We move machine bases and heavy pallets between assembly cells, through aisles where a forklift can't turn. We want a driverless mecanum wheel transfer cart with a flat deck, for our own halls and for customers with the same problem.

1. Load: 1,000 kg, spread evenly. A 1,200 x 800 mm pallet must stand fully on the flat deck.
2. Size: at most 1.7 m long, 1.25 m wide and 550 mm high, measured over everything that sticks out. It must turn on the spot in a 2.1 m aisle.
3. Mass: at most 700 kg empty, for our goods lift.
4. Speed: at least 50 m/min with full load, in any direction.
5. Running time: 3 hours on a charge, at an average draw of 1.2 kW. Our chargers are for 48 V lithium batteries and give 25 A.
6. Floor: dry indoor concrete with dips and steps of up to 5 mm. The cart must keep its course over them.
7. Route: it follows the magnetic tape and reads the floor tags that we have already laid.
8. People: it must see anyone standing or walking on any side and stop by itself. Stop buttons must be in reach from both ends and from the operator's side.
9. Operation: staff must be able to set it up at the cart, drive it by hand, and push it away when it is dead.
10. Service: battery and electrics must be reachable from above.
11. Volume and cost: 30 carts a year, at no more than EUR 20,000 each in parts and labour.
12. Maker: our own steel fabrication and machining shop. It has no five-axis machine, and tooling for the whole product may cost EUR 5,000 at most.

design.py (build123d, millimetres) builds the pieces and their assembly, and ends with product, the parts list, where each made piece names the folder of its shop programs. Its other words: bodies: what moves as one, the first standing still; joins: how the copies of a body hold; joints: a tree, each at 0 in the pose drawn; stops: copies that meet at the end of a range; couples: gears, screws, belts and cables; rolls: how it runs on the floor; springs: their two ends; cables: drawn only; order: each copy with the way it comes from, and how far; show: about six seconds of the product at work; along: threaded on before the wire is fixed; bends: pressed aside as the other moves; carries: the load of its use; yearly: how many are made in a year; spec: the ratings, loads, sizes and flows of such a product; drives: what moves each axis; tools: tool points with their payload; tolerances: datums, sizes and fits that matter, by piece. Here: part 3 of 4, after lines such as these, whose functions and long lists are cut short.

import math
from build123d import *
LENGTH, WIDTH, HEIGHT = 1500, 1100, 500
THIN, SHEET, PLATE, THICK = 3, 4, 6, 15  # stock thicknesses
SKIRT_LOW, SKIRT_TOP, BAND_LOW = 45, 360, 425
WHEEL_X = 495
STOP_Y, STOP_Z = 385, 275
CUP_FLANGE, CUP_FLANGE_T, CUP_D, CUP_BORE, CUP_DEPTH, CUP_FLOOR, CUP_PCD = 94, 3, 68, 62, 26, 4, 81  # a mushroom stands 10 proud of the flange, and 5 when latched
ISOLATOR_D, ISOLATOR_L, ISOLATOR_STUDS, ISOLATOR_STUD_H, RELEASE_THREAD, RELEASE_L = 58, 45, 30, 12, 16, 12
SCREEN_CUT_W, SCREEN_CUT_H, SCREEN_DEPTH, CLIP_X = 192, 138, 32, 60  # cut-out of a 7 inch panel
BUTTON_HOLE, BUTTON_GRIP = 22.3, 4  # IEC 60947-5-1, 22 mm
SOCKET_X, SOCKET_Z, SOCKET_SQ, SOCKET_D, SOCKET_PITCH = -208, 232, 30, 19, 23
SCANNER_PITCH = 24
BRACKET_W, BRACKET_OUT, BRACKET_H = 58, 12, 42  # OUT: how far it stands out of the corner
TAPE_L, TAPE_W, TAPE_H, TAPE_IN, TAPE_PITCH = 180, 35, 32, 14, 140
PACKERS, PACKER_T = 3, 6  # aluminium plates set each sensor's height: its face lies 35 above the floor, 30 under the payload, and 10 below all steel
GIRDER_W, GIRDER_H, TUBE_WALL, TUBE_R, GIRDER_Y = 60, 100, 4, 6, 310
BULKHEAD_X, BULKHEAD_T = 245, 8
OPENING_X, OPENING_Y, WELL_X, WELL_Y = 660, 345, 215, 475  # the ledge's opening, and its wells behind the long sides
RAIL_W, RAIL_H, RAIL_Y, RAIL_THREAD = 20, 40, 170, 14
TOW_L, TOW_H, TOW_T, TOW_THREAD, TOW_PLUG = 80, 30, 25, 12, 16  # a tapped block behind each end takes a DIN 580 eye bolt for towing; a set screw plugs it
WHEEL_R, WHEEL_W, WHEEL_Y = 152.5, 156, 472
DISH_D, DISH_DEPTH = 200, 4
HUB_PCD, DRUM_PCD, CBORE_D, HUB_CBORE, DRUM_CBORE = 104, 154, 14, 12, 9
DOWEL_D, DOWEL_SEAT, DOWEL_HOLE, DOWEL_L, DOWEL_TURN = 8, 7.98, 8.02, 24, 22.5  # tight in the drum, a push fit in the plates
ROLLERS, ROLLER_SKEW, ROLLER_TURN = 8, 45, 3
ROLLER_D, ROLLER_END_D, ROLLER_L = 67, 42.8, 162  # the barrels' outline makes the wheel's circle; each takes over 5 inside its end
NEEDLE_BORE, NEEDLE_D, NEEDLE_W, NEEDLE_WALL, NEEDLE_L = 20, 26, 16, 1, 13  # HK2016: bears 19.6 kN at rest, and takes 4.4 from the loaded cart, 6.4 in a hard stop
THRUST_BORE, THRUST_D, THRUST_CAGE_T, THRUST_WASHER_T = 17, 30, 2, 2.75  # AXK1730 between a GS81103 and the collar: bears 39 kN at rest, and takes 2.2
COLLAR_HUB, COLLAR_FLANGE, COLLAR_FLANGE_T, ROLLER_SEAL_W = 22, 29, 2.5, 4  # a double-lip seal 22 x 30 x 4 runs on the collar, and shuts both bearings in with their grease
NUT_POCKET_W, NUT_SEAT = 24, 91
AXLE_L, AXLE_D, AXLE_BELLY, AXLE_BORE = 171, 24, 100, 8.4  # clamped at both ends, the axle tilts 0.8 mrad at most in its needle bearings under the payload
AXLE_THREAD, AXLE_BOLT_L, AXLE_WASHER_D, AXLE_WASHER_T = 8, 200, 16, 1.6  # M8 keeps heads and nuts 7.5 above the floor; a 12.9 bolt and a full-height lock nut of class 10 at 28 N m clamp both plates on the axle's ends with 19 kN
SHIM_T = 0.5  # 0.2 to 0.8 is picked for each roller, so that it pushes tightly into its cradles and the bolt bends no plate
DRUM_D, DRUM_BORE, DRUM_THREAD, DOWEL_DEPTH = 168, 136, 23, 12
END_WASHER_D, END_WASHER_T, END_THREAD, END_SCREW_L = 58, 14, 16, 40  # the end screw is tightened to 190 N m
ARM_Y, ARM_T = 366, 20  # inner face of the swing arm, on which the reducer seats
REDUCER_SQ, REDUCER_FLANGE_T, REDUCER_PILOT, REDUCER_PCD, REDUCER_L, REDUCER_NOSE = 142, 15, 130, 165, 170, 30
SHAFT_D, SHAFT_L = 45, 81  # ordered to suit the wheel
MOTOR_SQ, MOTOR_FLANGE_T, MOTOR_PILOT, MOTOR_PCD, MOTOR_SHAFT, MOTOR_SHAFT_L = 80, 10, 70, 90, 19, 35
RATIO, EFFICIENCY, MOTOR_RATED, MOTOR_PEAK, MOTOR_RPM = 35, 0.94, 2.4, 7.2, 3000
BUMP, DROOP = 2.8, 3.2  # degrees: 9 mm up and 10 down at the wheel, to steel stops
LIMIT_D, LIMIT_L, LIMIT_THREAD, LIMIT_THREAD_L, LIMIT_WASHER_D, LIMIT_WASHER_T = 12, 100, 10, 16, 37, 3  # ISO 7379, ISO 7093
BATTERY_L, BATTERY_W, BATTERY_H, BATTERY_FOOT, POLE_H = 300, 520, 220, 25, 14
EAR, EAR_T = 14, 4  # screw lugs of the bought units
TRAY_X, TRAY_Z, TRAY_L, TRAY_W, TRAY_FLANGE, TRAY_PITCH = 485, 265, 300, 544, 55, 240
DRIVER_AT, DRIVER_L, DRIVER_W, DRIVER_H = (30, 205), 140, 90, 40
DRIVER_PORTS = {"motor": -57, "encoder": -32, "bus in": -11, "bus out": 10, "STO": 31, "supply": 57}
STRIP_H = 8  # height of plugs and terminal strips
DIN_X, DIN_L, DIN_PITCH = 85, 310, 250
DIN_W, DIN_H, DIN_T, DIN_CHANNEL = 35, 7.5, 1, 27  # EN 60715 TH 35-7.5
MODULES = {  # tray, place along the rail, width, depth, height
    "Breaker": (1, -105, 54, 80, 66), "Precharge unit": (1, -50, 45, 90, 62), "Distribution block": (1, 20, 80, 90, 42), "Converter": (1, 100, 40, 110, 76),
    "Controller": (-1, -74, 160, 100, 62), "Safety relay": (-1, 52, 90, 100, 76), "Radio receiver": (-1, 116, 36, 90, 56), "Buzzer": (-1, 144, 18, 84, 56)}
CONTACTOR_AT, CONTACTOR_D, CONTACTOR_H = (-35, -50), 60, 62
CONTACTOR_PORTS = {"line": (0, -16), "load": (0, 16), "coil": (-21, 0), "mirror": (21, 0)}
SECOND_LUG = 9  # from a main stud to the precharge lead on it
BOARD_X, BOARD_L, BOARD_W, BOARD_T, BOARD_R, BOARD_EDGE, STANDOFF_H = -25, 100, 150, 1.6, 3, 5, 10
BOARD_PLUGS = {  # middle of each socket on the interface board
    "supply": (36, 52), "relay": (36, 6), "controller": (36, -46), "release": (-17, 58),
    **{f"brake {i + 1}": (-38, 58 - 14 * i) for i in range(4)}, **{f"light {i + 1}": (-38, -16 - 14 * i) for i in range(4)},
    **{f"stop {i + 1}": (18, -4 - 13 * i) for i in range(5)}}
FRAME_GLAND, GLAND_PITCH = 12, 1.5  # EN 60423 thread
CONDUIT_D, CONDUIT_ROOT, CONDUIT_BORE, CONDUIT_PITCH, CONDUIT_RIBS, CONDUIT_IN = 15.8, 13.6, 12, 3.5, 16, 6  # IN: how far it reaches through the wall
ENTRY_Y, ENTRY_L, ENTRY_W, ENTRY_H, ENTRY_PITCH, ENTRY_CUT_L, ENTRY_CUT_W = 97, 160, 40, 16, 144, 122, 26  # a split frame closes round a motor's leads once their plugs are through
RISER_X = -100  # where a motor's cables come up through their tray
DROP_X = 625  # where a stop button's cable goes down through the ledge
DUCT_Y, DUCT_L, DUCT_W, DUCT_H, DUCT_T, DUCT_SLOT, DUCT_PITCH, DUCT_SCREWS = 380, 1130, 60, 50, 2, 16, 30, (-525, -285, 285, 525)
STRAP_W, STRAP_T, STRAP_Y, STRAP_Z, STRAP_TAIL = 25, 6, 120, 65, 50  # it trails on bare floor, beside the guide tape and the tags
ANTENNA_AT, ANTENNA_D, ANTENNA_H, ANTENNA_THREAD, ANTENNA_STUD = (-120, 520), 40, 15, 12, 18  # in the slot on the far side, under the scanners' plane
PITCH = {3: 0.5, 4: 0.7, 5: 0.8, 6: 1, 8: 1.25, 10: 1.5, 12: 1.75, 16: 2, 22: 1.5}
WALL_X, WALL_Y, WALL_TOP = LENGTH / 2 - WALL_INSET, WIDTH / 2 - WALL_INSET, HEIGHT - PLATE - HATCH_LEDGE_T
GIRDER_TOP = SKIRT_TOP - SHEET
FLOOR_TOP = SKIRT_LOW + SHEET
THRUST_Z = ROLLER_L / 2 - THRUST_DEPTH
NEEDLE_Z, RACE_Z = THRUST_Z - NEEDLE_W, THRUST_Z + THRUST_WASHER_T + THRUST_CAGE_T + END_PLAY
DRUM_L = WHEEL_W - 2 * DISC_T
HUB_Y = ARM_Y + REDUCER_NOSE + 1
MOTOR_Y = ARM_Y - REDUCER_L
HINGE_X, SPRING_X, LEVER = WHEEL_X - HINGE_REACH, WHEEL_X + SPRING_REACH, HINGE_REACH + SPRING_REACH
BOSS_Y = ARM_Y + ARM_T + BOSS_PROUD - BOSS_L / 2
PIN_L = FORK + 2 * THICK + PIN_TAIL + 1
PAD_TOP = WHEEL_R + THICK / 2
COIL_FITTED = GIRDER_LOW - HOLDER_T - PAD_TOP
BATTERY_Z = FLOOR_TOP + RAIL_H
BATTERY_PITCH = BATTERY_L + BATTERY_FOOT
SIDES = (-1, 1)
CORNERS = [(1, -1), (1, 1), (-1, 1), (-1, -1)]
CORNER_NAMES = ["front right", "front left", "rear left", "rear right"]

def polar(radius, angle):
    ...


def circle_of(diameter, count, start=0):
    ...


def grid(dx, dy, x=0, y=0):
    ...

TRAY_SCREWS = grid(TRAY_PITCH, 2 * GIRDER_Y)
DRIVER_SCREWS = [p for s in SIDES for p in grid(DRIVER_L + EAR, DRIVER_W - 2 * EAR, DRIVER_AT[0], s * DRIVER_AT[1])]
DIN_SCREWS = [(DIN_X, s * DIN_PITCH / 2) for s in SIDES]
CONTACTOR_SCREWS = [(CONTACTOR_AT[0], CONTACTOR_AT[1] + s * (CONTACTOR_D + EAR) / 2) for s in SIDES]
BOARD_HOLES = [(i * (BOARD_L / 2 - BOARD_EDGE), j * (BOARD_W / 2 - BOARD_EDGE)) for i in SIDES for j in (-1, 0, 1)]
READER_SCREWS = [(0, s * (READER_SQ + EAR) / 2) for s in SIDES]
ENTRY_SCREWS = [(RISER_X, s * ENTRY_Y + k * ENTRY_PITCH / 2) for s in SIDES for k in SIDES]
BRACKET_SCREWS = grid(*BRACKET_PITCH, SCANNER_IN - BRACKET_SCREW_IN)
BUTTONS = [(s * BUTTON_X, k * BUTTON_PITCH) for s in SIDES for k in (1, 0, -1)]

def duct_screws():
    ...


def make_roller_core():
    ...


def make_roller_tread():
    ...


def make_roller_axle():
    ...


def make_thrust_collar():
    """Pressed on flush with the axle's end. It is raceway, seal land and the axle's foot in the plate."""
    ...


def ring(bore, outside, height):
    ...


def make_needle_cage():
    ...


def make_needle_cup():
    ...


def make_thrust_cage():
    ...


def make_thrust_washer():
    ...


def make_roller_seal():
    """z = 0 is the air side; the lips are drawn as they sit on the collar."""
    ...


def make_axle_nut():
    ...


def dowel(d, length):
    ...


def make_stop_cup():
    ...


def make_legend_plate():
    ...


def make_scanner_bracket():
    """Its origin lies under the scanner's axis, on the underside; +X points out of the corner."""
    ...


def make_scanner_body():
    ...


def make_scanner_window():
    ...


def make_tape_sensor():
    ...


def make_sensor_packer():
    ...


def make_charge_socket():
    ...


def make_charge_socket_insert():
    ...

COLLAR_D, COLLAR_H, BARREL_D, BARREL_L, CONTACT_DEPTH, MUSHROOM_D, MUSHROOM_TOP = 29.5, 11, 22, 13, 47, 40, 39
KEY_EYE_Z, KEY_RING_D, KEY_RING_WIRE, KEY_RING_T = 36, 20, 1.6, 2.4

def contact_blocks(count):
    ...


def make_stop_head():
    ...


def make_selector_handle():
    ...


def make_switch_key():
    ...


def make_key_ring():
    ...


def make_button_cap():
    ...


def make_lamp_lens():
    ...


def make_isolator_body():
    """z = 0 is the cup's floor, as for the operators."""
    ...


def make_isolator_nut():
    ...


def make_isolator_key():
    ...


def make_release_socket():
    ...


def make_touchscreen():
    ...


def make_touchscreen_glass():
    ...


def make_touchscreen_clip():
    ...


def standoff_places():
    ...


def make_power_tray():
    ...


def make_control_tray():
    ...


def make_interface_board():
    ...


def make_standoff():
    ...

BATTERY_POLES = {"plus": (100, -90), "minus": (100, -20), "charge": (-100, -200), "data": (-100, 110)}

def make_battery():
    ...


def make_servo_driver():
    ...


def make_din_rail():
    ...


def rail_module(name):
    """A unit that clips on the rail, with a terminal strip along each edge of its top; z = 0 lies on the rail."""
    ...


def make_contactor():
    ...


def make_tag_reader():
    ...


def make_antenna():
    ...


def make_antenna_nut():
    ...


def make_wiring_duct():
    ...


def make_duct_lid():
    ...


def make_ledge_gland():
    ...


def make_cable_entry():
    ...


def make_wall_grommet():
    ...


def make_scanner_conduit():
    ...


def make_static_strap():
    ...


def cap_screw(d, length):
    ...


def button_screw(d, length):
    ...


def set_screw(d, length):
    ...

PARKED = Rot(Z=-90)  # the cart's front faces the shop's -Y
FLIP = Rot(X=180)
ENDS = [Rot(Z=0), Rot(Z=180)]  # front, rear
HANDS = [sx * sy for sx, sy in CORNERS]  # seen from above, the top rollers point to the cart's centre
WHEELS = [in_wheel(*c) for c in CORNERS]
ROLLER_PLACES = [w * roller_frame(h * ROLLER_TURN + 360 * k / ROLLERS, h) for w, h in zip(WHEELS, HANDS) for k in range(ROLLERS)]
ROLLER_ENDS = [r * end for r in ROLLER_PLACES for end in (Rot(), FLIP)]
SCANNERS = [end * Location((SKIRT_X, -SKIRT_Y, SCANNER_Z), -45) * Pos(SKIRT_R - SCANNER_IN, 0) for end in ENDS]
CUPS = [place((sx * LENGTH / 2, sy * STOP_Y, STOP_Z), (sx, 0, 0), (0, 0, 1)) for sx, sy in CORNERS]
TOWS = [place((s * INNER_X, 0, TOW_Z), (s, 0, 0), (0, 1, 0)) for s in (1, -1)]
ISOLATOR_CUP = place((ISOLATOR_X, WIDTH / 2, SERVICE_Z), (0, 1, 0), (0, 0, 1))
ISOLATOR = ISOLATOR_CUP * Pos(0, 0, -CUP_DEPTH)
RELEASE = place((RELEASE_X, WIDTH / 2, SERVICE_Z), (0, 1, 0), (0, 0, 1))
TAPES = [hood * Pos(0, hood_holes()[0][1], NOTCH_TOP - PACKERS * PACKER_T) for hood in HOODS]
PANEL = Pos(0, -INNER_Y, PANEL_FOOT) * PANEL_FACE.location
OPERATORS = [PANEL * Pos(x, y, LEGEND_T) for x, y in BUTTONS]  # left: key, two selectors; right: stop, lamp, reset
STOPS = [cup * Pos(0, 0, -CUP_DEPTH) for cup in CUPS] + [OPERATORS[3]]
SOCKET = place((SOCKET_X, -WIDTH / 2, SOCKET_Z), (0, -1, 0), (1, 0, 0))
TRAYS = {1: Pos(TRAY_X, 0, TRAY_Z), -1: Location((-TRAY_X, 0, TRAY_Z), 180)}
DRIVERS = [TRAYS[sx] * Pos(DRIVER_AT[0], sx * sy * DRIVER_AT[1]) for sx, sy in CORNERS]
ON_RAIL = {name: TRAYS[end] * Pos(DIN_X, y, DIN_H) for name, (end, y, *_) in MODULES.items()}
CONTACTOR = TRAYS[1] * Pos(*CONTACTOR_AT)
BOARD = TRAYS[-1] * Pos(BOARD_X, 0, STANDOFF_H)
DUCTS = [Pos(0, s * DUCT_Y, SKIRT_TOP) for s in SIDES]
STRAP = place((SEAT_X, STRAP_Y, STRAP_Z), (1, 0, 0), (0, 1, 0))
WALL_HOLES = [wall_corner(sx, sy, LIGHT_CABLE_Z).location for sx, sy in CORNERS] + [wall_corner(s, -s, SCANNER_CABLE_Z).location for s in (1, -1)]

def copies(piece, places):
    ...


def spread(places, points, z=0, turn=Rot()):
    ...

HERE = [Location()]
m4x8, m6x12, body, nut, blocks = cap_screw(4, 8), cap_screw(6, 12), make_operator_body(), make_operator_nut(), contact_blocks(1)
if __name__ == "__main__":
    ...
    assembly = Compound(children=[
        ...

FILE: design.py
        *copies(dowel(DOWEL_D, DOWEL_L), spread([w * Rot(Z=h * DOWEL_TURN) * end for w, h in zip(WHEELS, HANDS) for end in (Rot(), FLIP)], circle_of(DRUM_PCD, 2), DRUM_L / 2 - DOWEL_DEPTH)),  # Dowel
        *copies(cap_screw(8, 130), spread(WHEELS, circle_of(DRUM_PCD, 8), WHEEL_W / 2 - DISH_DEPTH - DRUM_CBORE)),  # Drum screw
        *copies(cap_screw(8, 25), spread(WHEELS, circle_of(HUB_PCD, 8), WHEEL_W / 2 - DISH_DEPTH - HUB_CBORE)),  # Wheel screw
        *copies(make_roller_core(), ROLLER_PLACES),  # Roller core
        *copies(make_roller_tread(), ROLLER_PLACES),  # Roller tread
        *copies(make_roller_axle(), ROLLER_PLACES),  # Roller axle
        *copies(make_needle_cup(), spread(ROLLER_ENDS, [(0, 0)], NEEDLE_Z)),  # Needle cup
        *copies(make_needle_cage(), spread(ROLLER_ENDS, [(0, 0)], NEEDLE_Z + (NEEDLE_W - NEEDLE_L) / 2)),  # Needle cage
        *copies(make_thrust_cage(), spread(ROLLER_ENDS, [(0, 0)], THRUST_Z + THRUST_WASHER_T)),  # Thrust cage
        *copies(make_thrust_washer(), spread(ROLLER_ENDS, [(0, 0)], THRUST_Z)),  # Inner thrust washer
        *copies(make_thrust_collar(), spread(ROLLER_ENDS, [(0, 0)], RACE_Z)),  # Thrust collar
        *copies(make_roller_seal(), spread(ROLLER_ENDS, [(0, 0)], ROLLER_L / 2)),  # Roller seal
        *copies(ring(AXLE_BORE, COLLAR_HUB, SHIM_T), spread(ROLLER_ENDS[1::2], [(0, 0)], AXLE_L / 2)),  # Axle shim
        *copies(ring(AXLE_BORE, AXLE_WASHER_D, AXLE_WASHER_T), spread(ROLLER_ENDS, [(0, 0)], NUT_SEAT)),  # Axle washer
        *copies(cap_screw(AXLE_THREAD, AXLE_BOLT_L), spread(ROLLER_ENDS[1::2], [(0, 0)], NUT_SEAT + AXLE_WASHER_T)),  # Axle bolt
        *copies(make_axle_nut(), spread(ROLLER_PLACES, [(0, 0)], NUT_SEAT + AXLE_WASHER_T)),  # Axle nut
        *copies(make_stop_cup(), [*CUPS, ISOLATOR_CUP]),  # Stop cup
        *copies(button_screw(4, 8), spread([*CUPS, ISOLATOR_CUP], circle_of(CUP_PCD, 4, 45), CUP_FLANGE_T)),  # Cup screw, thread lock
        *copies(body, STOPS),  # Emergency stop body
        *copies(make_stop_head(), STOPS),  # Emergency stop head
        *copies(nut, STOPS),  # Emergency stop nut
        *copies(contact_blocks(2), STOPS),  # Emergency stop contacts
        PARKED * ISOLATOR * make_isolator_body(),  # Isolator body-1
        PARKED * ISOLATOR * make_isolator_nut(),  # Isolator nut-1
        PARKED * ISOLATOR * make_isolator_key(),  # Isolator key-1
        PARKED * RELEASE * make_release_socket(),  # Release socket-1
        *copies(set_screw(TOW_THREAD, TOW_PLUG), TOWS),  # Tow plug
        PARKED * OPERATORS[0] * body,  # Key switch body-1
        PARKED * OPERATORS[0] * make_switch_key(),  # Key switch key-1
        PARKED * OPERATORS[0] * Pos(*polar((KEY_RING_D - KEY_RING_WIRE) / 2, -45), KEY_EYE_Z - KEY_RING_T / 2) * make_key_ring(),  # Key ring-1
        PARKED * OPERATORS[0] * nut,  # Key switch nut-1
        PARKED * OPERATORS[0] * contact_blocks(3),  # Key switch contacts-1
        *copies(body, OPERATORS[1:3]),  # Selector body
        *copies(make_selector_handle(), OPERATORS[1:3]),  # Selector handle
        *copies(nut, OPERATORS[1:3]),  # Selector nut
        *copies(blocks, OPERATORS[1:3]),  # Selector contacts
        PARKED * OPERATORS[4] * body,  # Fault lamp body-1
        PARKED * OPERATORS[4] * make_lamp_lens(),  # Fault lamp lens-1
        PARKED * OPERATORS[4] * nut,  # Fault lamp nut-1
        PARKED * OPERATORS[4] * blocks,  # Fault lamp contacts-1
        PARKED * OPERATORS[5] * body,  # Reset button body-1
        PARKED * OPERATORS[5] * make_button_cap(),  # Reset button cap-1
        PARKED * OPERATORS[5] * nut,  # Reset button nut-1
        PARKED * OPERATORS[5] * blocks,  # Reset button contacts-1
        *copies(make_legend_plate(), spread([PANEL], BUTTONS)),  # Legend plate
        PARKED * PANEL * make_touchscreen(),  # Touchscreen-1
        PARKED * PANEL * make_touchscreen_glass(),  # Touchscreen glass-1
        *copies(make_touchscreen_clip(), spread([PANEL, PANEL * Rot(Z=180)], [(s * CLIP_X, SCREEN_CUT_H / 2 - 1) for s in SIDES])),  # Touchscreen clip
        PARKED * SOCKET * make_charge_socket(),  # Charge socket-1
        PARKED * SOCKET * make_charge_socket_insert(),  # Charge socket insert-1
        *copies(button_screw(3, 6), spread([SOCKET], grid(SOCKET_PITCH, SOCKET_PITCH), 2)),  # Socket screw
        *copies(make_scanner_bracket(), [at * Pos(0, 0, -THIN) for at in SCANNERS]),  # Scanner bracket
        *copies(make_scanner_body(), SCANNERS),  # Laser scanner
        *copies(make_scanner_window(), SCANNERS),  # Scanner window
        *copies(button_screw(4, 8), spread(SCANNERS, [(0, s * SCANNER_PITCH / 2) for s in SIDES], -THIN, FLIP)),  # Scanner screw
        *copies(button_screw(4, 8), spread(SCANNERS, BRACKET_SCREWS, BRACKET_H - THIN)),  # Bracket screw
        *copies(make_tape_sensor(), TAPES),  # Tape sensor
        *copies(make_sensor_packer(), [at * Pos(0, 0, k * PACKER_T) for k in range(PACKERS) for at in TAPES]),  # Sensor packer
        *copies(cap_screw(4, 30), spread(TAPES, [(s * TAPE_PITCH / 2, 0) for s in SIDES], -EAR_T, FLIP)),  # Sensor screw
        PARKED * Pos(0, 0, FLOOR_TOP) * make_tag_reader(),  # Tag reader-1
        *copies(m4x8, spread(HERE, READER_SCREWS, FLOOR_TOP + EAR_T)),  # Reader screw
        PARKED * Pos(0, 0, BATTERY_Z) * make_battery(),  # Battery-1
        *copies(m6x12, spread(HERE, grid(BATTERY_PITCH, 2 * RAIL_Y), BATTERY_Z + EAR_T)),  # Battery screw
        PARKED * TRAYS[1] * make_power_tray(),  # Power tray-1
        PARKED * TRAYS[-1] * make_control_tray(),  # Control tray-1
        *copies(ring(4.3, 12, 1), spread(TRAYS.values(), TRAY_SCREWS, SKIRT_TOP - TRAY_Z)),  # Tray washer
        *copies(cap_screw(4, 10), spread(TRAYS.values(), TRAY_SCREWS, SKIRT_TOP + 1 - TRAY_Z)),  # Tray screw
        *copies(make_servo_driver(), DRIVERS),  # Servo driver
        *copies(m4x8, spread(TRAYS.values(), DRIVER_SCREWS, EAR_T)),  # Driver screw
        *copies(make_din_rail(), spread(TRAYS.values(), [(DIN_X, 0)])),  # DIN rail
        *copies(button_screw(4, 6), spread(TRAYS.values(), DIN_SCREWS, DIN_T)),  # Rail screw
        PARKED * ON_RAIL["Breaker"] * rail_module("Breaker"),  # Breaker-1
        PARKED * ON_RAIL["Precharge unit"] * rail_module("Precharge unit"),  # Precharge unit-1
        PARKED * ON_RAIL["Distribution block"] * rail_module("Distribution block"),  # Distribution block-1
        PARKED * ON_RAIL["Converter"] * rail_module("Converter"),  # Converter-1
        PARKED * ON_RAIL["Controller"] * rail_module("Controller"),  # Controller-1
        PARKED * ON_RAIL["Safety relay"] * rail_module("Safety relay"),  # Safety relay-1
        PARKED * ON_RAIL["Radio receiver"] * rail_module("Radio receiver"),  # Radio receiver-1
        PARKED * ON_RAIL["Buzzer"] * rail_module("Buzzer"),  # Buzzer-1
        PARKED * CONTACTOR * make_contactor(),  # Contactor-1
        *copies(m4x8, spread([TRAYS[1]], CONTACTOR_SCREWS, EAR_T)),  # Contactor screw
        *copies(make_standoff(), spread([TRAYS[-1]], standoff_places())),  # Standoff
        PARKED * BOARD * make_interface_board(),  # Interface board-1
        *copies(button_screw(3, 6), spread([BOARD], BOARD_HOLES, BOARD_T)),  # Board screw
        *copies(make_cable_entry(), [at * Pos(RISER_X, 0) * side * Pos(0, ENTRY_Y) for at in TRAYS.values() for side in ENDS]),  # Cable entry
        *copies(cap_screw(4, 20), spread(TRAYS.values(), ENTRY_SCREWS, ENTRY_H)),  # Entry screw
        *copies(make_wall_grommet(), WALL_HOLES),  # Wall grommet
        *copies(make_scanner_conduit(), spread(WALL_HOLES[4:], [(0, 0)], -CONDUIT_IN)),  # Scanner conduit
        *copies(make_ledge_gland(), spread(HERE, grid(2 * DROP_X, 2 * STOP_Y), GIRDER_TOP, FLIP)),  # Ledge gland
        *copies(make_wiring_duct(), DUCTS),  # Wiring duct
        *copies(make_duct_lid(), DUCTS),  # Duct lid
        *copies(button_screw(4, 6), spread(HERE, duct_screws(), SKIRT_TOP + DUCT_T)),  # Duct screw
        PARKED * Pos(*ANTENNA_AT, SKIRT_TOP) * make_antenna(),  # Antenna-1
        PARKED * Pos(*ANTENNA_AT, GIRDER_TOP) * FLIP * make_antenna_nut(),  # Antenna nut-1
        PARKED * STRAP * make_static_strap(),  # Static strap-1
        PARKED * STRAP * Pos(0, 0, STRAP_T) * m6x12,  # Strap screw-1
    ])

# ================================================================ product
def one(name, *numbers):
    return [f"{name}-{n}" for n in numbers]


def some(name, count, group=0):
    """The copies of a piece that belong to one corner, wheel or roller, each of which has that count."""
    return one(name, *range(group * count + 1, (group + 1) * count + 1))


def xyz(vector):
    """A point or direction of the cart's frame, in the shop's."""
    return [round(v, 4) for v in (PARKED * Pos(Vector(vector))).position]


def spot(at, x=0, y=0, z=0):
    return (at * Pos(x, y, z)).position


def way(at, x=0, y=0, z=1):
    return spot(at, x, y, z) - at.position


def put(names, side=None, travel=0, **more):
    return {"put": names, **({"from": xyz(side), "travel": travel} if travel else {}), **more}


def put_by(names, *moves):
    """The moves lead from the pieces' place out of the cart."""
    return {"put": names, "path": [xyz(move) for move in moves]}


def made(name, material, finish, **more):
    return {name: {"folder": name.lower().replace(" ", "_"), "material": material, "finish": finish, **more}}


def bought(what, material, finish, grams, **more):
    return {"bought": what, "material": material, "finish": finish, "grams": grams, **more}


def thread(d, start, end, male=False):
    return {"male": male, "d": d, "pitch": PITCH[d], "from": list(start), "to": list(end)}


def operator(name, what, front, finish, collar="black plastic"):
    return {f"{name} body": bought(what, "pa6", collar, 14, threads=[thread(BARREL_D, (0, 0, -BARREL_L), (0, 0, -0.5), True)]),
            f"{name} {front}": bought(what, "pa6", finish, 10),
            f"{name} nut": bought(what, "pa6", "grey plastic", 4, threads=[thread(BARREL_D, (0, 0, -BUTTON_GRIP - 6), (0, 0, -BUTTON_GRIP))]),
            f"{name} contacts": bought(what, "pa6", "grey plastic", 24)}


STEEL, RED, GREY = "mild steel S235", "#b0201f paint", "dark grey paint"
PAYLOAD = 1000
REDUCER = "planetary reducer, 142 frame, two stages, 35:1, 450 N m, 14 kN radial load, IP65"
SERVO = "servo motor 48 V 750 W, 3000 rpm, 2.4 N m, 80 flange, with 24 V power-off brake 4 N m and 2500-line encoder"
NEEDLE = "drawn cup needle bearing HK2016, 20 x 26 x 16, greased, 12.3 kN dynamic, 19.6 kN static"
THRUST = "needle thrust bearing AXK1730 with housing washer GS81103, 17 x 30 x 4.75, 11.9 kN dynamic, 39 kN static"
DISCONNECT = "battery isolator switch, 60 V, 200 A, with removable key and terminal caps, IP65"
SCREEN = "touchscreen 7 inch, 24 V 5 W, with clips"
SCANNER = "laser scanner 270 degrees, 24 V 3 W, 16 field sets on four inputs, two stop outputs and a warning output"
CHARGE = "flanged charging socket, 2 power pins 60 V 25 A and 2 pilot pins"
DUCT = "slotted wiring duct 60 x 50 with lid, PVC"

pieces = {
    **{k: v for name in ("Girder", "Bulkhead", "Floor plate", "Battery rail", "Panel skirt", "Side skirt", "End skirt", "Arch liner", "Sensor hood", "Panel cheek", "Control panel",
                         "Ledge", "Slot wall", "Bearer post", "Rim post", "Spring holder", "Deck rim", "Deck band", "Hatch ledge", "Lens carrier", "Bearer", "Hatch", "Scanner bracket", "Tow block")
       for k, v in made(name, STEEL, RED).items()},
    **{k: v for name in ("Seat base", "Outer lug", "Inner lug", "Swing arm", "Hinge boss", "Spring pad") for k, v in made(name, "structural steel S355", GREY).items()},
    **{k: v for name in ("Outer plate LH", "Outer plate RH", "Inner plate LH", "Inner plate RH", "Wheel drum") for k, v in made(name, "aluminium 6061-T6", "aluminium").items()},
    **made("Keeper plate", STEEL, "zinc steel"),
    **made("Hinge pin", "steel C45", "bright steel"),
    **made("Spring guide", "steel C45", "blackened steel"),
    **made("Coil spring", "spring steel", "blue paint"),
    **made("Wheel hub", "steel C45", "blackened steel"),
    **made("End washer", "steel C45", "blackened steel"),
    **made("Roller core", "structural steel S355", "phosphated, dark grey"),
    **made("Roller tread", "rubber PU", "#9a8a45 plastic"),  # polyurethane of 95 Shore A, which cures in its mould on the blasted and primed core
    **made("Roller axle", "case-hardening steel 16MnCr5", "bright steel"),
    **made("Thrust collar", "bearing steel 100Cr6", "bright steel"),
    **made("Sensor packer", "aluminium 5052-H32", "black anodised"),
    **made("Corner lens", "acrylic", "#e6efec plastic"),
    **made("Stop cup", "acetal (POM)", "black plastic"),
    **made("Legend plate", "acrylic", "#33309a plastic"),
    **made("Power tray", "galvanised steel DX51D", "zinc steel"),
    **made("Control tray", "galvanised steel DX51D", "zinc steel"),
    **made("Interface board", "FR4", "green"),
    **{name: {"bought": size, "finish": "zinc steel"} for size, names in {
        "ISO10642 M8x16": ("Hatch screw",), "ISO10642 M8x20": ("Rim screw",), "ISO4762 M4x25": ("Lens screw, nylon patch lock",), "ISO4762 M12x25": ("Seat screw", "Bearer screw"), "ISO4762 M12x30": ("Reducer screw",),
        "ISO7089 M12": ("Seat washer",), "ISO7089 M8": ("Axle washer",), "ISO7040 M8": ("Axle nut",), "ISO4035 M12": ("Antenna nut",),
        "ISO4762 M6x20": ("Keeper screw", "Motor screw"), f"ISO4762 M{END_THREAD}x{END_SCREW_L}": ("End screw, thread lock",), "ISO4762 M8x130": ("Drum screw",), "ISO7380 M4x8": ("Cup screw, thread lock", "Scanner screw", "Bracket screw"),
        "ISO7380 M3x6": ("Socket screw", "Board screw"), "ISO7380 M4x6": ("Rail screw", "Duct screw"), "ISO4762 M4x10": ("Tray screw",), "ISO4762 M4x20": ("Entry screw",), "ISO4762 M6x12": ("Battery screw", "Strap screw"),
        "ISO4762 M4x8": ("Reader screw", "Driver screw", "Contactor screw")}.items() for name in names},
    "Wheel screw": {"bought": "ISO4762 M8x25", "finish": "blackened steel"},
    "Axle bolt": {"bought": f"ISO4762 M{AXLE_THREAD}x{AXLE_BOLT_L}", "finish": "blackened steel"},
    "Sensor screw": {"bought": "ISO4762 M4x30", "finish": "stainless steel"},
    "Eye plug": {"bought": "ISO4026 M6x6", "finish": "blackened steel"},
    "Tow plug": {"bought": f"ISO4026 M{TOW_THREAD}x{TOW_PLUG}", "finish": "blackened steel"},
    "Dowel": {"bought": "ISO2338 8x24"},
    "Seat dowel": {"bought": "ISO2338 10x24"},
    "Ledge gland": {"bought": f"GLAND M{FRAME_GLAND}", "finish": "black plastic"},
    "Wall grommet": bought("push-in rubber grommet for a 20 mm hole, bore 15, 3 mm panel", "rubber", "black rubber", 1.6),
    "Scanner conduit": bought("corrugated conduit NW12, 56 long", "pa6", "black plastic", 3),
    "Cable entry": bought("split cable entry frame 160 x 40 with slit inserts, IP54", "pa6", "black plastic", 85),
    "Hatch seal": bought("EPDM sponge cord 3 x 3, self-adhesive, 4.1 m", "foam", "black rubber", 18),
    "Needle cup": bought(NEEDLE, "case-hardened sheet steel", "bright steel", 10),
    "Needle cage": bought(NEEDLE, "bearing steel 100Cr6", "bright steel", 9),
    "Thrust cage": bought(THRUST, "bearing steel 100Cr6", "bright steel", 4),
    "Inner thrust washer": bought(THRUST, "bearing steel 100Cr6", "bright steel", 9),
    "Roller seal": bought("rotary shaft seal 22 x 30 x 4, with dust lip, nbr", "rubber NBR", "black rubber", 2),
    "Axle shim": bought("shim ring 8.4 x 22 x 0.5, hardened steel, from a set of 0.2 to 0.8 in steps of 0.05", "spring steel", "bright steel", 1.3),
    "Bearer packing": bought("large or penny washer M12, 40 x 1.5, zinc steel", "mild steel", "zinc steel", 14),
    "Tray washer": bought("large or penny washer ISO7093 M4, 12 x 1, zinc steel", "mild steel", "zinc steel", 0.8),
    "Hub key": bought("parallel key DIN6885 A 14 x 9 x 56, steel C45", "steel C45", "bright steel", 52),
    "Hinge bush": bought("flanged composite bush 25 x 28 x 21.5, flange 35", "mild steel strip with sintered bronze and PTFE lining", "tin-plated steel", 24),
    "Load spring": bought("elastomer spring ISO 10069-1, 40 x 13.5 x 50, 70 Shore A, 2300 N at 15 mm", "rubber CR", "black rubber", 76),
    "Limit screw": bought("shoulder screw 12 x 100, M10, ISO 7379, 12.9", "steel", "blackened steel", 115, threads=[thread(LIMIT_THREAD, (0, 0, -LIMIT_L), (0, 0, -LIMIT_L - LIMIT_THREAD_L), True)]),
    "Limit washer": bought("large or penny washer ISO7093 M12, 37 x 3, zinc steel", "mild steel", "zinc steel", 22),
    "Reducer housing": bought(REDUCER, "steel", "black paint", 9000, threads=[thread(6, (x, y, -REDUCER_L), (x, y, 14 - REDUCER_L)) for x, y in circle_of(MOTOR_PCD, 4, 45)]),
    "Reducer output": bought(REDUCER, "steel", "bright steel", 5500, threads=[thread(END_THREAD, (0, 0, HUB_Y - ARM_Y + SHAFT_L), (0, 0, HUB_Y - ARM_Y + SHAFT_L - 36))]),
    "Reducer input": bought(REDUCER, "steel", "bright steel", 1500),
    "Servo stator": bought(SERVO, "aluminium", "black paint", 1900),
    "Servo rotor": bought(SERVO, "steel", "bright steel", 900),
    "Servo brake": bought(SERVO, "steel", "dark grey paint", 700),
    "Servo encoder": bought(SERVO, "aluminium", "black plastic", 150),
    "Servo driver": bought("servo driver 48 V, 25 A, 70 A peak, CANopen, with two-channel STO, 24 V logic supply and encoder output", "aluminium", "black anodised", 600),
    "Battery": bought("lithium iron phosphate battery 48 V 100 Ah in a steel case, with BMS protection, fuse and thermistors, 200 A peak", "steel", "#27507f paint", 45000),
    "Breaker": bought("DC circuit breaker, 2 poles, 80 V, 125 A and 10 A", "pa6", "white plastic", 330),
    "Contactor": bought("DC contactor 200 A with mirror contact and terminal covers, coil 24 V with suppressor", "pa6", "black plastic", 450),
    "Precharge unit": bought("rail-mounted precharge unit: 24 V relay and fused resistor, 22 ohm 50 W", "pa6", "grey plastic", 190),
    "Isolator body": bought(DISCONNECT, "pa6", "black plastic", 230, threads=[thread(BARREL_D, (0, 0, -CUP_FLOOR), (0, 0, BARREL_L), True)]),
    "Isolator nut": bought(DISCONNECT, "brass", "chrome", 12, threads=[thread(BARREL_D, (0, 0, 0), (0, 0, 5))]),
    "Isolator key": bought(DISCONNECT, "pa6", "red plastic", 12),
    "Release socket": bought("M12 panel socket with cap, 2 pins, 24 V 4 A, M16 x 1.5 body", "brass", "chrome", 24, threads=[{**thread(RELEASE_THREAD, (0, 0, 0), (0, 0, -RELEASE_L), True), "pitch": GLAND_PITCH}]),
    "Distribution block": bought("distribution block, 2 poles, 160 A, with 40 A fuses", "pa6", "grey plastic", 380),
    "Converter": bought("DC-DC converter 48 V to 24 V 240 W, with remote on and off", "aluminium", "aluminium", 750),
    "Controller": bought("PLC 24 V 10 W with CANopen, RS-485 and Ethernet", "pc", "dark grey plastic", 600),
    "Safety relay": bought("modular safety controller 24 V: eight two-channel inputs, four encoder inputs, contactor feedback, delayed outputs", "pa6", "yellow plastic", 420),
    "Radio receiver": bought("remote control receiver 433 MHz, 24 V, with two stop relays, two enabling relays and an SMA connector for its outside antenna", "abs", "orange plastic", 150),
    "Antenna": bought("puck antenna 433 MHz with M12 stud and SMA lead", "abs", "black plastic", 45, threads=[thread(ANTENNA_THREAD, (0, 0, -ANTENNA_STUD), (0, 0, -1), True)]),
    "Bearer plug": bought("ribbed end plug for square tube 50 x 50 x 4", "hdpe", "black plastic", 13),
    "Buzzer": bought("rail-mounted buzzer 24 V", "abs", "white plastic", 70),
    "DIN rail": bought("top-hat rail EN 60715 TH 35-7.5, 310 long", "steel", "zinc steel", 112),
    "Standoff": bought("male-female hexagon standoff M3 x 10 + 6, 5.5 across flats, brass", "brass", "brass", 2.2, threads=[thread(3, (0, 0, -0.75), (0, 0, -6), True), thread(3, (0, 0, STANDOFF_H), (0, 0, STANDOFF_H - 6))]),
    "Laser scanner": bought(SCANNER, "aluminium", "black plastic", 180, threads=[thread(4, (0, s * SCANNER_PITCH / 2, 0), (0, s * SCANNER_PITCH / 2, 8)) for s in SIDES]),
    "Scanner window": bought(SCANNER, "pc", "#1c1c20 plastic", 40),
    "Tape sensor": bought("magnetic tape guide sensor, 16 points, 24 V, for 20 to 40 mm above the tape", "aluminium", "black plastic", 250),
    "Tag reader": bought("RFID tag reader 24 V, ferrite-backed, 100 mm range", "abs", "black plastic", 160),
    "LED strip": bought("flexible LED strip 24 V 2 W, white, self-adhesive", "silicone", "white plastic", 8),
    "Touchscreen": bought(SCREEN, "abs", "#b9bdc2 plastic", 520),
    "Touchscreen glass": bought(SCREEN, "glass", "#56585a plastic", 80),
    "Touchscreen clip": bought(SCREEN, "steel", "zinc steel", 6),
    "Charge socket": bought(CHARGE, "zinc alloy", "chrome", 35),
    "Charge socket insert": bought(CHARGE, "pa6", "black plastic", 6),
    **operator("Emergency stop", "mushroom emergency stop switch, latching, 22 mm, 2 NC, 24 V 3 A", "head", "red plastic"),
    **operator("Key switch", "key switch, off, automatic and manual, key trapped at manual, 3 contact blocks, 22 mm, 24 V 3 A", "key", "chrome"),
    **operator("Selector", "selector switch, 2 positions, 22 mm, 24 V 3 A", "handle", "black plastic"),
    **operator("Fault lamp", "red LED indicator, 22 mm, 24 V 0.5 W", "lens", "red plastic", "red plastic"),
    **operator("Reset button", "reset push switch, momentary, 22 mm, 24 V 3 A", "cap", "red plastic", "chrome"),
    "Key ring": bought("split key ring 20, inside 16.8, wire 1.6 x 1.2", "spring steel", "chrome", 1.5),
    "Wiring duct": bought(DUCT, "pvc", "grey plastic", 380),
    "Duct lid": bought(DUCT, "pvc", "grey plastic", 220),
    "Static strap": bought("conductive rubber earthing strap with a steel eyelet", "rubber", "black rubber", 22),
}


def plates(i):
    hand = "RH" if HANDS[i] > 0 else "LH"
    return f"Outer plate {hand}-{i // 2 + 1}", f"Inner plate {hand}-{i // 2 + 1}"


def corner(i, *names):
    return [f"{name}-{i + 1}" for name in names]


LINERS = some("Arch liner", 4)
LONG_SKIRTS = {-1: "Panel skirt-1", 1: "Side skirt-1"}
END_OF, SIDE_OF = {1: 1, -1: 2}, {-1: 1, 1: 2}
bodies, joints, stops, couples, springs, drives = {"frame": ["Girder-1"]}, [], [], [], [], []

# All welds are MAG fillets, but for the hinge bosses' bevel welds, and the butt welds of skirt, band and wall, which are ground flush.
welds = [(g, b) for g in some("Girder", 2) for b in some("Bulkhead", 2) + some("End skirt", 2)]
welds += [(b, p) for b in some("Bulkhead", 2) for p in ["Floor plate-1", *some("Battery rail", 2), *LONG_SKIRTS.values()]]
welds += [(s, p) for s in LONG_SKIRTS.values() for p in ["Floor plate-1", *some("End skirt", 2)]]
welds += [("Ledge-1", p) for p in [*LONG_SKIRTS.values(), *some("End skirt", 2), *some("Bulkhead", 2), *some("Girder", 2), *some("Slot wall", 2), *some("Rim post", 4)]]
welds += zip(some("Sensor hood", 4), ["Panel skirt-1", "End skirt-1", "Side skirt-1", "End skirt-2"])
welds += [(c, p) for c in some("Panel cheek", 2) for p in ("Panel skirt-1", "Control panel-1")] + [("Control panel-1", "Panel skirt-1"), ("Slot wall-1", "Slot wall-2")]
welds += zip(some("Bearer post", 6), some("Girder", 2) * 3)
welds += [(f"Tow block-{k}", p) for k in (1, 2) for p in (f"End skirt-{k}", "Ledge-1")]
welds += [("Deck rim-1", p) for p in ["Hatch ledge-1", *some("Deck band", 2)]] + [("Deck band-1", "Deck band-2")]
joins = [[f"{name}-1", f"DIN rail-{END_OF[end]}", "snap"] for name, (end, *_) in MODULES.items()]
joins += [["Hatch-1", bearer, "rests"] for bearer in some("Bearer", 3)]
joins += [[end, f"Bearer-{k + 1}", "press"] for k in range(3) for end in some("Bearer plug", 2, k)]
joins += [["Hatch seal-1", "Hatch ledge-1", "glue"], ["Key ring-1", "Key switch key-1", "linked"]] + [[f"Scanner conduit-{k}", f"Wall grommet-{4 + k}", "press"] for k in (1, 2)]
joins += [[grommet, f"Slot wall-{wall}", "snap"] for grommet, wall in zip(some("Wall grommet", 6), (1, 1, 2, 2, 1, 2))]

for i, ((sx, sy), where) in enumerate(zip(CORNERS, CORNER_NAMES)):
    arm, wheel, rotor = f"{where} arm", f"{where} wheel", f"{where} rotor"
    n, axle = i + 1, xyz(WHEELS[i].position)
    first, last = i * ROLLERS, (i + 1) * ROLLERS
    welds += [(LINERS[i], LONG_SKIRTS[sy]), (LINERS[i], f"End skirt-{END_OF[sx]}"), (f"Spring holder-{n}", f"Girder-{SIDE_OF[sy]}"), (f"Lens carrier-{n}", f"Deck band-{END_OF[sx]}"),
              corner(i, "Seat base", "Outer lug"), corner(i, "Seat base", "Inner lug"), corner(i, "Swing arm", "Hinge boss"), corner(i, "Swing arm", "Spring pad")]
    joins += [[*corner(i, "LED strip", "Corner lens"), "glue"], [*corner(i, "Spring guide", "Spring pad"), "press"], [*corner(i, "Load spring", "Spring guide"), "rests"]] + [[d, f"Seat base-{n}", "press"] for d in some("Seat dowel", 2, i)]
    joins += [[b, f"Hinge boss-{n}", "press"] for b in some("Hinge bush", 2, i)] + [[d, f"Wheel drum-{n}", "press"] for d in some("Dowel", 4, i)]
    bodies[arm] = corner(i, "Swing arm", "Hinge boss", "Spring pad", "Spring guide", "Load spring", "Reducer housing", "Servo stator", "Servo brake", "Servo encoder") + some("Hinge bush", 2, i) + some("Reducer screw", 4, i) + some("Motor screw", 4, i)
    bodies[wheel] = (corner(i, "Reducer output", "Hub key", "Wheel hub", "End washer", "End screw, thread lock", "Wheel drum") + list(plates(i)) + some("Dowel", 4, i) + some("Drum screw", 8, i) + some("Wheel screw", 8, i)
                     + [copy for name in ("Roller axle", "Axle shim", "Axle bolt", "Axle nut") for copy in some(name, ROLLERS, i)]
                     + [copy for name in ("Needle cage", "Thrust collar", "Axle washer") for copy in some(name, 2 * ROLLERS, i)])
    bodies[rotor] = corner(i, "Servo rotor", "Reducer input")  # keyed together; the first stage's carrier turns slower, but is drawn with the sun
    joints += [{"name": arm, "type": "hinge", "on": "frame", "moves": arm, "at": xyz((sx * HINGE_X, sy * BOSS_Y, WHEEL_R)), "axis": xyz((0, -sx, 0)), "range": [-DROOP, BUMP]},  # below 0 only over a dip in the floor
               {"name": wheel, "type": "hinge", "on": arm, "moves": wheel, "at": axle, "axis": xyz((0, 1, 0))},
               {"name": rotor, "type": "hinge", "on": arm, "moves": rotor, "at": xyz((sx * WHEEL_X, sy * MOTOR_Y, WHEEL_R)), "axis": xyz((0, 1, 0))}]
    stops += [{"joint": arm, "at": BUMP, "between": corner(i, "Spring guide", "Spring holder")}, {"joint": arm, "at": -DROOP, "between": corner(i, "Spring pad", "Limit washer")}]
    couples.append({"follows": rotor, "drive": wheel, "ratio": RATIO, "between": corner(i, "Reducer input", "Reducer output"), "unit": True})
    springs.append({"copy": f"Coil spring-{n}", "from": [arm, xyz((sx * SPRING_X, sy * GIRDER_Y, PAD_TOP))], "to": ["frame", xyz((sx * SPRING_X, sy * GIRDER_Y, PAD_TOP + COIL_FITTED))]})
    drives.append({"joint": wheel, "by": corner(i, "Servo stator", "Servo rotor"), "rated": round(MOTOR_RATED * RATIO * EFFICIENCY), "peak": round(MOTOR_PEAK * RATIO * EFFICIENCY), "speed": MOTOR_RPM * 6 / RATIO, "brake": True})
    for r in range(first, last):
        roller = f"{where} roller {r - first + 1}"
        bodies[roller] = corner(r, "Roller core", "Roller tread") + some("Needle cup", 2, r) + some("Inner thrust washer", 2, r) + some("Thrust cage", 2, r) + some("Roller seal", 2, r)
        joints.append({"name": roller, "type": "hinge", "on": wheel, "moves": roller, "at": xyz(ROLLER_PLACES[r].position), "axis": xyz(way(ROLLER_PLACES[r]))})
        joins += [[*corner(r, "Roller tread", "Roller core"), "overmould"]] + [[b, f"Roller core-{r + 1}", "press"] for b in some("Needle cup", 2, r) + some("Roller seal", 2, r)]
        joins += [[collar, f"Roller axle-{r + 1}", "press"] for collar in some("Thrust collar", 2, r)]
joins += [[a, b, "weld"] for a, b in welds]

# ---------------------------------------------------------------- order of assembly
# Frame, deck rim, swing arms and hinge seats are each welded, finished and painted before anything is fitted to them; the cables go in before the battery.
# Every screw of the wheels, drives, suspension, bearers, deck rim, battery, tape sensors and trays goes in with medium thread lock; the axle nuts lock by their nylon rings. Hatch screws, eye plugs and tow plugs take thread sealant.
# A roller is packed with grease and sealed on the bench. It slides into its cradles from the rim with its shim, and is held home there while its nut is tightened.
# A drive comes up on a trolley jack, is set upright and screwed; its two dowel holes are then reamed through bulkhead and seat together.
ABOVE, BELOW = (0, 0, 1), (0, 0, -1)


def wheel_steps(i):
    out, back = way(WHEELS[i]), way(WHEELS[i], z=-1)
    outer, inner = plates(i)
    dowels, rollers = some("Dowel", 4, i), range(i * ROLLERS, (i + 1) * ROLLERS)
    steps = [put(corner(i, "Wheel drum")), put(dowels[:2], out, 30), put(dowels[2:], back, 30), put([inner], back, 40), put([outer], out, 40), put(some("Drum screw", 8, i), out, 150)]
    for r in rollers:
        along, against = way(ROLLER_PLACES[r]), way(ROLLER_PLACES[r], z=-1)
        rim = way(ROLLER_PLACES[r], 1, 0, 0)
        ends = [put(corner(2 * r + k, *unit), side, 40) for unit in (("Needle cup", "Needle cage"), ("Inner thrust washer", "Thrust cage"), ("Thrust collar",), ("Roller seal",)) for k, side in enumerate((along, against))]
        steps += [{"group": f"roller {r + 1}", "steps": [put(corner(r, "Roller core")), put(corner(r, "Roller tread"), along, ROLLER_L + 10),
                                                         put(corner(r, "Roller axle"), along, AXLE_L + 10), *ends]},
                  put([f"@roller {r + 1}"], rim, 80), put(corner(r, "Axle shim"), rim, 40), put(one("Axle washer", 2 * r + 2), against, 40), put(corner(r, "Axle bolt"), against, AXLE_BOLT_L + 20),
                  put(one("Axle washer", 2 * r + 1), along, 40), put(corner(r, "Axle nut"), along, 40)]
    return steps


def drive_steps(i):
    sx, sy = CORNERS[i]
    out, back = (0, sy, 0), (0, -sy, 0)
    seat = [put(corner(i, "Seat base")), put(corner(i, "Outer lug", "Inner lug"), (sx, 0, 0), 30)]
    return [put(corner(i, "Swing arm")), put(corner(i, "Hinge boss", "Spring pad"), back, 40), put(corner(i, "Spring guide"), ABOVE, 60),
            put(one("Hinge bush", 2 * i + 1), out, 30), put(one("Hinge bush", 2 * i + 2), back, 30),
            {"group": f"seat {i + 1}", "steps": seat}, put([f"@seat {i + 1}"], (-sx, 0, 0), 80), put(corner(i, "Hinge pin"), back, PIN_L),
            put(corner(i, "Keeper plate"), ABOVE, 130), put(some("Keeper screw", 2, i), back, 30),
            put(corner(i, "Reducer housing", "Reducer output", "Reducer input"), back, 200), put(some("Reducer screw", 4, i), back, 190),
            put(corner(i, "Servo stator", "Servo rotor", "Servo brake", "Servo encoder"), back, 50), put(some("Motor screw", 4, i), back, 180),
            put(corner(i, "Hub key"), way(WHEELS[i], 1, 0, 0), 20),
            put(corner(i, "Load spring"), ABOVE, 80), put(corner(i, "Coil spring"), ABOVE, 80)]


def operator_steps(name, front, number, at):
    out, back = way(at), way(at, z=-1)
    return [put([f"{name} body-{number}", f"{name} {front}-{number}"], out, 70), *[put_by([f"{name} {part}-{number}"], back * reach, (0, 0, HEIGHT)) for part, reach in (("nut", 90), ("contacts", 65))]]


def tray_steps(end):
    k = END_OF[end] - 1
    steps = [put(["Power tray-1" if end > 0 else "Control tray-1"]), put(some("Cable entry", 2, k), ABOVE, 110), put(some("Entry screw", 4, k), ABOVE, 110), put(some("Servo driver", 2, k) + corner(k, "DIN rail"), ABOVE, 110),
             put(some("Driver screw", 8, k) + some("Rail screw", 2, k), ABOVE, 110), put([f"{name}-1" for name, m in MODULES.items() if m[0] == end], ABOVE, 110)]
    if end > 0:
        return steps + [put(["Contactor-1"], ABOVE, 110), put(some("Contactor screw", 2), ABOVE, 110)]
    return steps + [put(some("Standoff", len(BOARD_HOLES)), ABOVE, 110), put(["Interface board-1"], ABOVE, 110), put(some("Board screw", len(BOARD_HOLES)), ABOVE, 110)]


order = [
    put(["Floor plate-1"]), put(["Bulkhead-1"], (1, 0, 0), 30), put(["Bulkhead-2"], (-1, 0, 0), 30), put(some("Battery rail", 2), ABOVE, 320), put(some("Girder", 2), ABOVE, 120),
    put(some("Spring holder", 4), BELOW, 60), put(some("Bearer post", 6), ABOVE, 30),
    {"group": "panel side", "steps": [put(["Panel skirt-1"]), put(["Control panel-1", "Sensor hood-1"], (0, 1, 0), 30), put(some("Panel cheek", 2), (0, 1, 0), 80)]}, put(["@panel side"], (0, -1, 0), 100),
    {"group": "far side", "steps": [put(["Side skirt-1"]), put(["Sensor hood-3"], (0, -1, 0), 30)]}, put(["@far side"], (0, 1, 0), 100),
    *[step for k, s in enumerate((1, -1)) for step in (
        {"group": f"end {k + 1}", "steps": [put(corner(k, "End skirt")), put(one("Sensor hood", 2 * k + 2) + corner(k, "Tow block"), (-s, 0, 0), 30)]}, put([f"@end {k + 1}"], (s, 0, 0), 280))],
    put(LINERS, BELOW, 300), put(["Ledge-1"], ABOVE, 120), put(some("Rim post", 4), ABOVE, 100), put(["Slot wall-1"], ABOVE, 140), put(["Slot wall-2"], ABOVE, 140),
    put(some("Ledge gland", 4), BELOW, 330), *[put(corner(k, "Wall grommet"), way(at), 20) for k, at in enumerate(WALL_HOLES)]]
for i, (sx, sy) in enumerate(CORNERS):
    out = (0, sy, 0)
    order += [{"group": f"drive {i + 1}", "steps": drive_steps(i)}, put([f"@drive {i + 1}"], BELOW, 260),
              *[put_by(some(name, 4, i), (-sx * 60, 0, 0), (0, -sy * BOSS_Y, 0), (0, 0, HEIGHT)) for name in ("Seat washer", "Seat screw")],
              put_by(some("Seat dowel", 2, i), (-sx * 60, 0, 0), (0, -sy * BOSS_Y, 0), (0, 0, HEIGHT)),
              put(corner(i, "Limit washer"), BELOW, 100), put(corner(i, "Limit screw"), BELOW, 200),
              put(corner(i, "Wheel hub"), out, 170), put(corner(i, "End washer"), out, 90), put(corner(i, "End screw, thread lock"), out, 110),
              {"group": f"wheel {i + 1}", "steps": wheel_steps(i)}, put([f"@wheel {i + 1}"], out, 180), put(some("Wheel screw", 8, i), out, 50),
              {"group": f"stop {i + 1}", "steps": [put(corner(i, "Stop cup")), *operator_steps("Emergency stop", "head", i + 1, STOPS[i])]},
              put([f"@stop {i + 1}"], (sx, 0, 0), 100), put(some("Cup screw, thread lock", 4, i), (sx, 0, 0), 20)]
order += [
    {"group": "isolator", "steps": [put(["Stop cup-5"]), put(["Isolator body-1"], (0, -1, 0), 30), put(["Isolator nut-1"], (0, 1, 0), 40),
                                    put(["Isolator key-1"], (0, 1, 0), 40, turn={"at": xyz(ISOLATOR.position), "axis": xyz((0, 1, 0)), "angle": 90})]},
    put(["@isolator"], (0, 1, 0), 100), put(some("Cup screw, thread lock", 4, 4), (0, 1, 0), 20), put(["Release socket-1"], (0, 1, 0), 20),
    *[put(corner(k, "Tow plug"), (s, 0, 0), 30) for k, s in enumerate((1, -1))],
    put(["Static strap-1"], BELOW, 50), put(["Strap screw-1"], (1, 0, 0), 20),
    put(["Antenna-1"], ABOVE, 150), put_by(["Antenna nut-1"], (0, 0, -GIRDER_H - 20), (0, -ANTENNA_AT[1], 0), (0, 0, HEIGHT)),
    put(["Touchscreen-1", "Touchscreen glass-1"], way(PANEL), 80),
    *[put_by(some("Touchscreen clip", 2, k), way(PANEL, 0, s * 5, 0), way(PANEL, z=-80), (0, 0, HEIGHT)) for k, s in enumerate((1, -1))],
    put(some("Legend plate", 6), way(PANEL), 60),
    *[step for at, unit in zip(OPERATORS, [("Key switch", "key", 1), ("Selector", "handle", 1), ("Selector", "handle", 2), ("Emergency stop", "head", 5), ("Fault lamp", "lens", 1), ("Reset button", "cap", 1)])
      for step in operator_steps(*unit, at)],
    put(["Key ring-1"], in_place="opened"), put(["Charge socket-1", "Charge socket insert-1"], (0, -1, 0), 40), put(some("Socket screw", 4), (0, -1, 0), 20),
    *[put(some("Sensor packer", 4, k), BELOW, 60) for k in reversed(range(PACKERS))], put(some("Tape sensor", 4), BELOW, 60), put(some("Sensor screw", 8), BELOW, 70),
    *[step for k in range(2) for step in (
        {"group": f"scanner {k + 1}", "steps": [put(corner(k, "Scanner bracket")), put(corner(k, "Laser scanner", "Scanner window"), ABOVE, 50), put(some("Scanner screw", 2, k), BELOW, 20)]},
        put([f"@scanner {k + 1}"], ABOVE, 180), put_by(corner(k, "Scanner conduit"), way(WALL_HOLES[4 + k], z=-CONDUIT_RIBS * CONDUIT_PITCH - 5), (0, 0, 140)))],
    put(some("Bracket screw", 8), ABOVE, 140), put(["Tag reader-1"], ABOVE, 450), put(some("Reader screw", 2), ABOVE, 450),
    {"group": "power tray", "steps": tray_steps(1)}, put(["@power tray"], ABOVE, 240), {"group": "control tray", "steps": tray_steps(-1)}, put(["@control tray"], ABOVE, 240), put(some("Tray washer", 8), ABOVE, 150), put(some("Tray screw", 8), ABOVE, 150),
    put(some("Wiring duct", 2), ABOVE, 140), put(some("Duct screw", 8), ABOVE, 140), put(some("Duct lid", 2), ABOVE, 100),
    {"group": "deck", "steps": [
        put(["Deck rim-1"]), put(["Hatch ledge-1"], BELOW, 20), put(["Deck band-1"], ABOVE, 90), put(["Deck band-2"], ABOVE, 90), put(some("Lens carrier", 4), BELOW, 40),
        *[step for i in range(4) for step in ({"group": f"light {i + 1}", "steps": [put(corner(i, "Corner lens")), put(corner(i, "LED strip"), ABOVE, 20)]}, put([f"@light {i + 1}"], BELOW, 40))],
        put(some("Lens screw, nylon patch lock", 8), BELOW, 40)]},
    put(["@deck"], ABOVE, 100), put(some("Rim screw", 4), ABOVE, 30),
    put(["Battery-1"], ABOVE, 440), put(some("Battery screw", 4), ABOVE, 440), put(some("Bearer packing", 6), ABOVE, 70),
    *[step for k in range(3) for step in (
        {"group": f"bearer {k + 1}", "steps": [put(corner(k, "Bearer")), *[put([end], (0, s, 0), 25) for end, s in zip(some("Bearer plug", 2, k), SIDES)]]}, put([f"@bearer {k + 1}"], ABOVE, 70))],
    put(some("Bearer screw", 6), ABOVE, 80), put(["Hatch seal-1"], ABOVE, 20), put(["Hatch-1"], ABOVE, 20), put(some("Hatch screw", 12) + some("Eye plug", 2), ABOVE, 30)]

# ---------------------------------------------------------------- cables
# 48 V, battery, 100 A rated and 200 A peak: isolator in the far side, breaker, contactor, distribution block (25 mm2), then a 40 A fuse and 2 x 6 mm2 to each servo driver.
# The precharge unit lies across the contactor: it fills the drivers' capacitors with 2.4 A at most for 1 s, and only then the contactor closes.
# Each driver (25 A, 70 A peak; set to draw 50 A at most) feeds its motor (20 A, 60 A peak; 4 x 2.5 mm2) and reads its encoder; the four share a CAN bus with the controller.
# 24 V, converter on the breaker's second pole (bridged from the first's line side), 10 A, started by the key switch: interface board, and from it the controller, safety relay, four brakes (0.5 A each) and four lights (0.1 A each).
# The controller feeds and reads the touchscreen, both selectors (route or remote, slow or fast; neither mutes anything), fault lamp, four tape sensors, tag reader, radio receiver and buzzer (1.7 A in all), and reads the BMS, the safety relay and the scanners' warning outputs.
# The safety relay (1.3 A in all) takes, each in two channels: the five stop buttons in series on the interface board, the remote's stop and its enabling button, both scanners and the key switch; and the charging socket's pilot loop.
# Its lead to each driver carries both STO channels and the 24 V logic supply, which keeps bus and encoder alive, and brings back the encoder's pulses; by these it picks the scanners' fields for speed and direction.
# The controller holds the cart to 55 m/min in every direction, and the safety relay stops it above 60; the wheels could drive it at 82 forwards.
# Warning field: the controller slows to 0.3 m/s. Stop field: the drivers ramp down at 1.5 m/s2, after 0.7 s STO and brakes drop, and the cart goes on by itself 2 s after the field is clear.
# Stop button: the same ramp (category 1), then STO, brakes and contactor drop. If the speed doesn't fall along the ramp, all three drop at once. The reset button acts only if the mirror contact shows the contactor open.
# Key switch: one block starts the converter at "automatic" and "manual"; the other two, one closing and one opening, tell the safety relay the mode, and if they disagree the cart stops. On its route the cart runs at "automatic" with the key taken out.
# Key at "manual": the cart moves only while the remote's enabling button is held, and the fields are muted while the encoders show under 0.1 m/s, so that it can be docked or backed off an obstacle.
# 24 V, release socket in the far side, 2 A from a hand-held pack with a hold-to-run button: opens the four brakes through the interface board, so that a dead cart can be pushed.
# 58 V, charging socket, 25 A: straight to the battery's charging port, behind its BMS, which keeps the pins dead until a charger is on them.
# The charger's plug bridges the socket's two pilot pins, live or not. The safety relay then holds STO and brakes in every mode, until the plug is out and the reset button is pressed.
# While the cart is switched on, the controller lets the BMS charge only if that loop is closed, so a broken pilot lead shows at the next charge.
POWER, SIGNAL, SAFETY = "orange rubber", "black rubber", "yellow rubber"
lanes_taken = {side: 0 for side in SIDES}


def lead(d, finish, corners, first_body="frame"):
    """A cable along straight runs, bent to 3.3 diameters at each corner."""
    corners = [Vector(c) for c in corners]
    runs = [(b - a).normalized() for a, b in zip(corners, corners[1:])]
    through = [(corners[0], runs[0])]
    for at, before, after in zip(corners[1:], runs, runs[1:]):
        if (turn := before.get_angle(after)) > 1:
            tangent = 3.3 * d * math.tan(math.radians(turn / 2))
            through += [(at - before * tangent, before), (at + after * tangent, after)]
    through.append((corners[-1], runs[-1]))
    return {"d": d, "finish": finish, "through": [["frame" if k else first_body, xyz(at), xyz(run)] for k, (at, run) in enumerate(through)]}


def level(point, z):
    return Vector(point.X, point.Y, z)


def over(start, end, z):
    return [start, level(start, z), level(end, z), end]


def lane(side):
    """The next free place in a duct's section."""
    k = lanes_taken[side]
    lanes_taken[side] += 1
    return Vector(0, side * (DUCT_Y + 16 - 8 * (k // 4)), SKIRT_TOP + 15 + 8 * (k % 4))


def slot(x):
    last = DUCT_L // DUCT_PITCH // 2
    return max(-last, min(last, round(x / DUCT_PITCH))) * DUCT_PITCH


def from_tray(terminal, run):
    """Up from a terminal, and through the nearest slot into the duct."""
    x = slot(terminal.X)
    return [terminal, level(terminal, run.Z), Vector(x, math.copysign(GIRDER_Y, run.Y), run.Z), run + Vector(x, 0, 0)]


def from_well(start, back, x, run):
    """From behind a long side up through the ledge's well, and into the duct from outside."""
    y = math.copysign(WELL_Y - 30, run.Y)
    return [start, back, Vector(x, y, GIRDER_TOP - 30), Vector(x, y, run.Z), run + Vector(x, 0, 0)]


def ducted(start, end, side):
    run = lane(side)
    return from_tray(start, run) + from_tray(end, run)[::-1]


def to_corner(terminal, sx, sy):
    """Along a duct and out of its end, to the diagonal that leads to a corner."""
    run = lane(sy)
    return from_tray(terminal, run) + [run + Vector(sx * (abs(run.Y) + WALL_X - WALL_Y), 0, 0)]


def terminal(name, strip, along=0):
    depth, height = MODULES[name][3:]
    return spot(ON_RAIL[name], strip * (depth - 18) / 2, along, height + STRIP_H)


def port(i, name):
    return spot(DRIVERS[i], DRIVER_PORTS[name], 0, DRIVER_H + STRIP_H)


def plug(name):
    return spot(BOARD, *BOARD_PLUGS[name], BOARD_T + (7 if name.startswith(("light", "stop")) else 10))  # the mouth of a JST or a Phoenix socket


def pole(name):
    return Vector(*BATTERY_POLES[name], BATTERY_Z + BATTERY_H + POLE_H)


def stud(name, aside=0):
    x, y = CONTACTOR_PORTS[name]
    return spot(CONTACTOR, x + aside, y, CONTACTOR_H + STRIP_H)


def from_isolator(side, rise_y, z, end):
    """From one of its studs under the girder, and up between battery and bulkhead."""
    start = spot(ISOLATOR, side * ISOLATOR_STUDS / 2, 0, -CUP_FLOOR - ISOLATOR_L - ISOLATOR_STUD_H)
    return [start, Vector(start.X, DUCT_Y, start.Z), Vector(BAY_X, DUCT_Y, start.Z), *over(Vector(BAY_X, rise_y, start.Z), end, z)]


controller_inputs = iter([terminal("Controller", strip, 72 - 14 * k) for k in range(11) for strip in (-1, 1)])
safety_inputs = iter([terminal("Safety relay", strip, 35 - 10 * k) for k in range(8) for strip in (-1, 1)])
LOW_ARCH, HIGH_ARCH, BAY_X = TRAY_Z + 120, TRAY_Z + 150, (BULKHEAD_X + BATTERY_L / 2 + BATTERY_FOOT) / 2
socket_back, pilot_back = spot(SOCKET, y=-3, z=-22), spot(SOCKET, y=5, z=-22)
cables = [
    lead(10, "red rubber", from_isolator(-1, 100, LOW_ARCH, pole("plus"))),
    lead(10, "red rubber", from_isolator(1, 160, HIGH_ARCH + 15, terminal("Breaker", 1, -18))),
    lead(4, "red rubber", over(terminal("Breaker", 1, -10), terminal("Breaker", 1, 18), LOW_ARCH - 15)),  # the bridge between both poles' line terminals
    lead(10, "red rubber", over(terminal("Breaker", -1, -14), stud("line"), LOW_ARCH)),
    lead(10, "red rubber", over(stud("load"), terminal("Distribution block", -1, -20), LOW_ARCH)),
    *[lead(4, "red rubber", over(stud(name, SECOND_LUG), terminal("Precharge unit", -1, 12 * s), LOW_ARCH - 20)) for name, s in (("line", -1), ("load", 1))],
    lead(10, "blue rubber", over(pole("minus"), terminal("Distribution block", -1, 20), HIGH_ARCH)),
    lead(4, "red rubber", over(terminal("Breaker", -1, 18), terminal("Converter", -1, -10), LOW_ARCH + 15)),
    lead(4, "blue rubber", over(terminal("Distribution block", -1, 34), terminal("Converter", -1, 10), LOW_ARCH)),
    lead(9, POWER, [socket_back, Vector(SOCKET_X, pole("charge").Y, socket_back.Z), Vector(SOCKET_X, pole("charge").Y, SKIRT_TOP), level(pole("charge"), SKIRT_TOP), pole("charge")]),
    *[lead(11, POWER, over(terminal("Distribution block", 1, 30 * sy), port(i, "supply"), LOW_ARCH + 10)) for i, (sx, sy) in enumerate(CORNERS) if sx > 0],
    *[lead(11, POWER, ducted(terminal("Distribution block", 1, 10 * sy), port(i, "supply"), 1)) for i, (sx, sy) in enumerate(CORNERS) if sx < 0],
    lead(7, POWER, ducted(terminal("Converter", 1), plug("supply"), 1)),
    *[lead(5, SAFETY, ducted(next(safety_inputs), end, -1)) for end in (stud("coil"), stud("mirror"))],
    lead(4, SAFETY, ducted(next(safety_inputs), terminal("Precharge unit", 1), 1)),
    *[lead(6, SAFETY, ducted(next(safety_inputs), port(i, "STO"), sy) if sx > 0 else over(next(safety_inputs), port(i, "STO"), LOW_ARCH + 15)) for i, (sx, sy) in enumerate(CORNERS)],
    lead(4, SAFETY, over(terminal("Radio receiver", 1, 10), next(safety_inputs), LOW_ARCH)),
    lead(7, SAFETY, over(plug("relay"), next(safety_inputs), LOW_ARCH)),
    lead(6, SIGNAL, over(plug("controller"), terminal("Controller", 1, -76), LOW_ARCH)),
    lead(4, SIGNAL, over(terminal("Radio receiver", 1), next(controller_inputs), LOW_ARCH)),
    lead(4, SIGNAL, over(terminal("Buzzer", 1), next(controller_inputs), LOW_ARCH)),
    lead(5, SIGNAL, over(next(safety_inputs), next(controller_inputs), LOW_ARCH)),
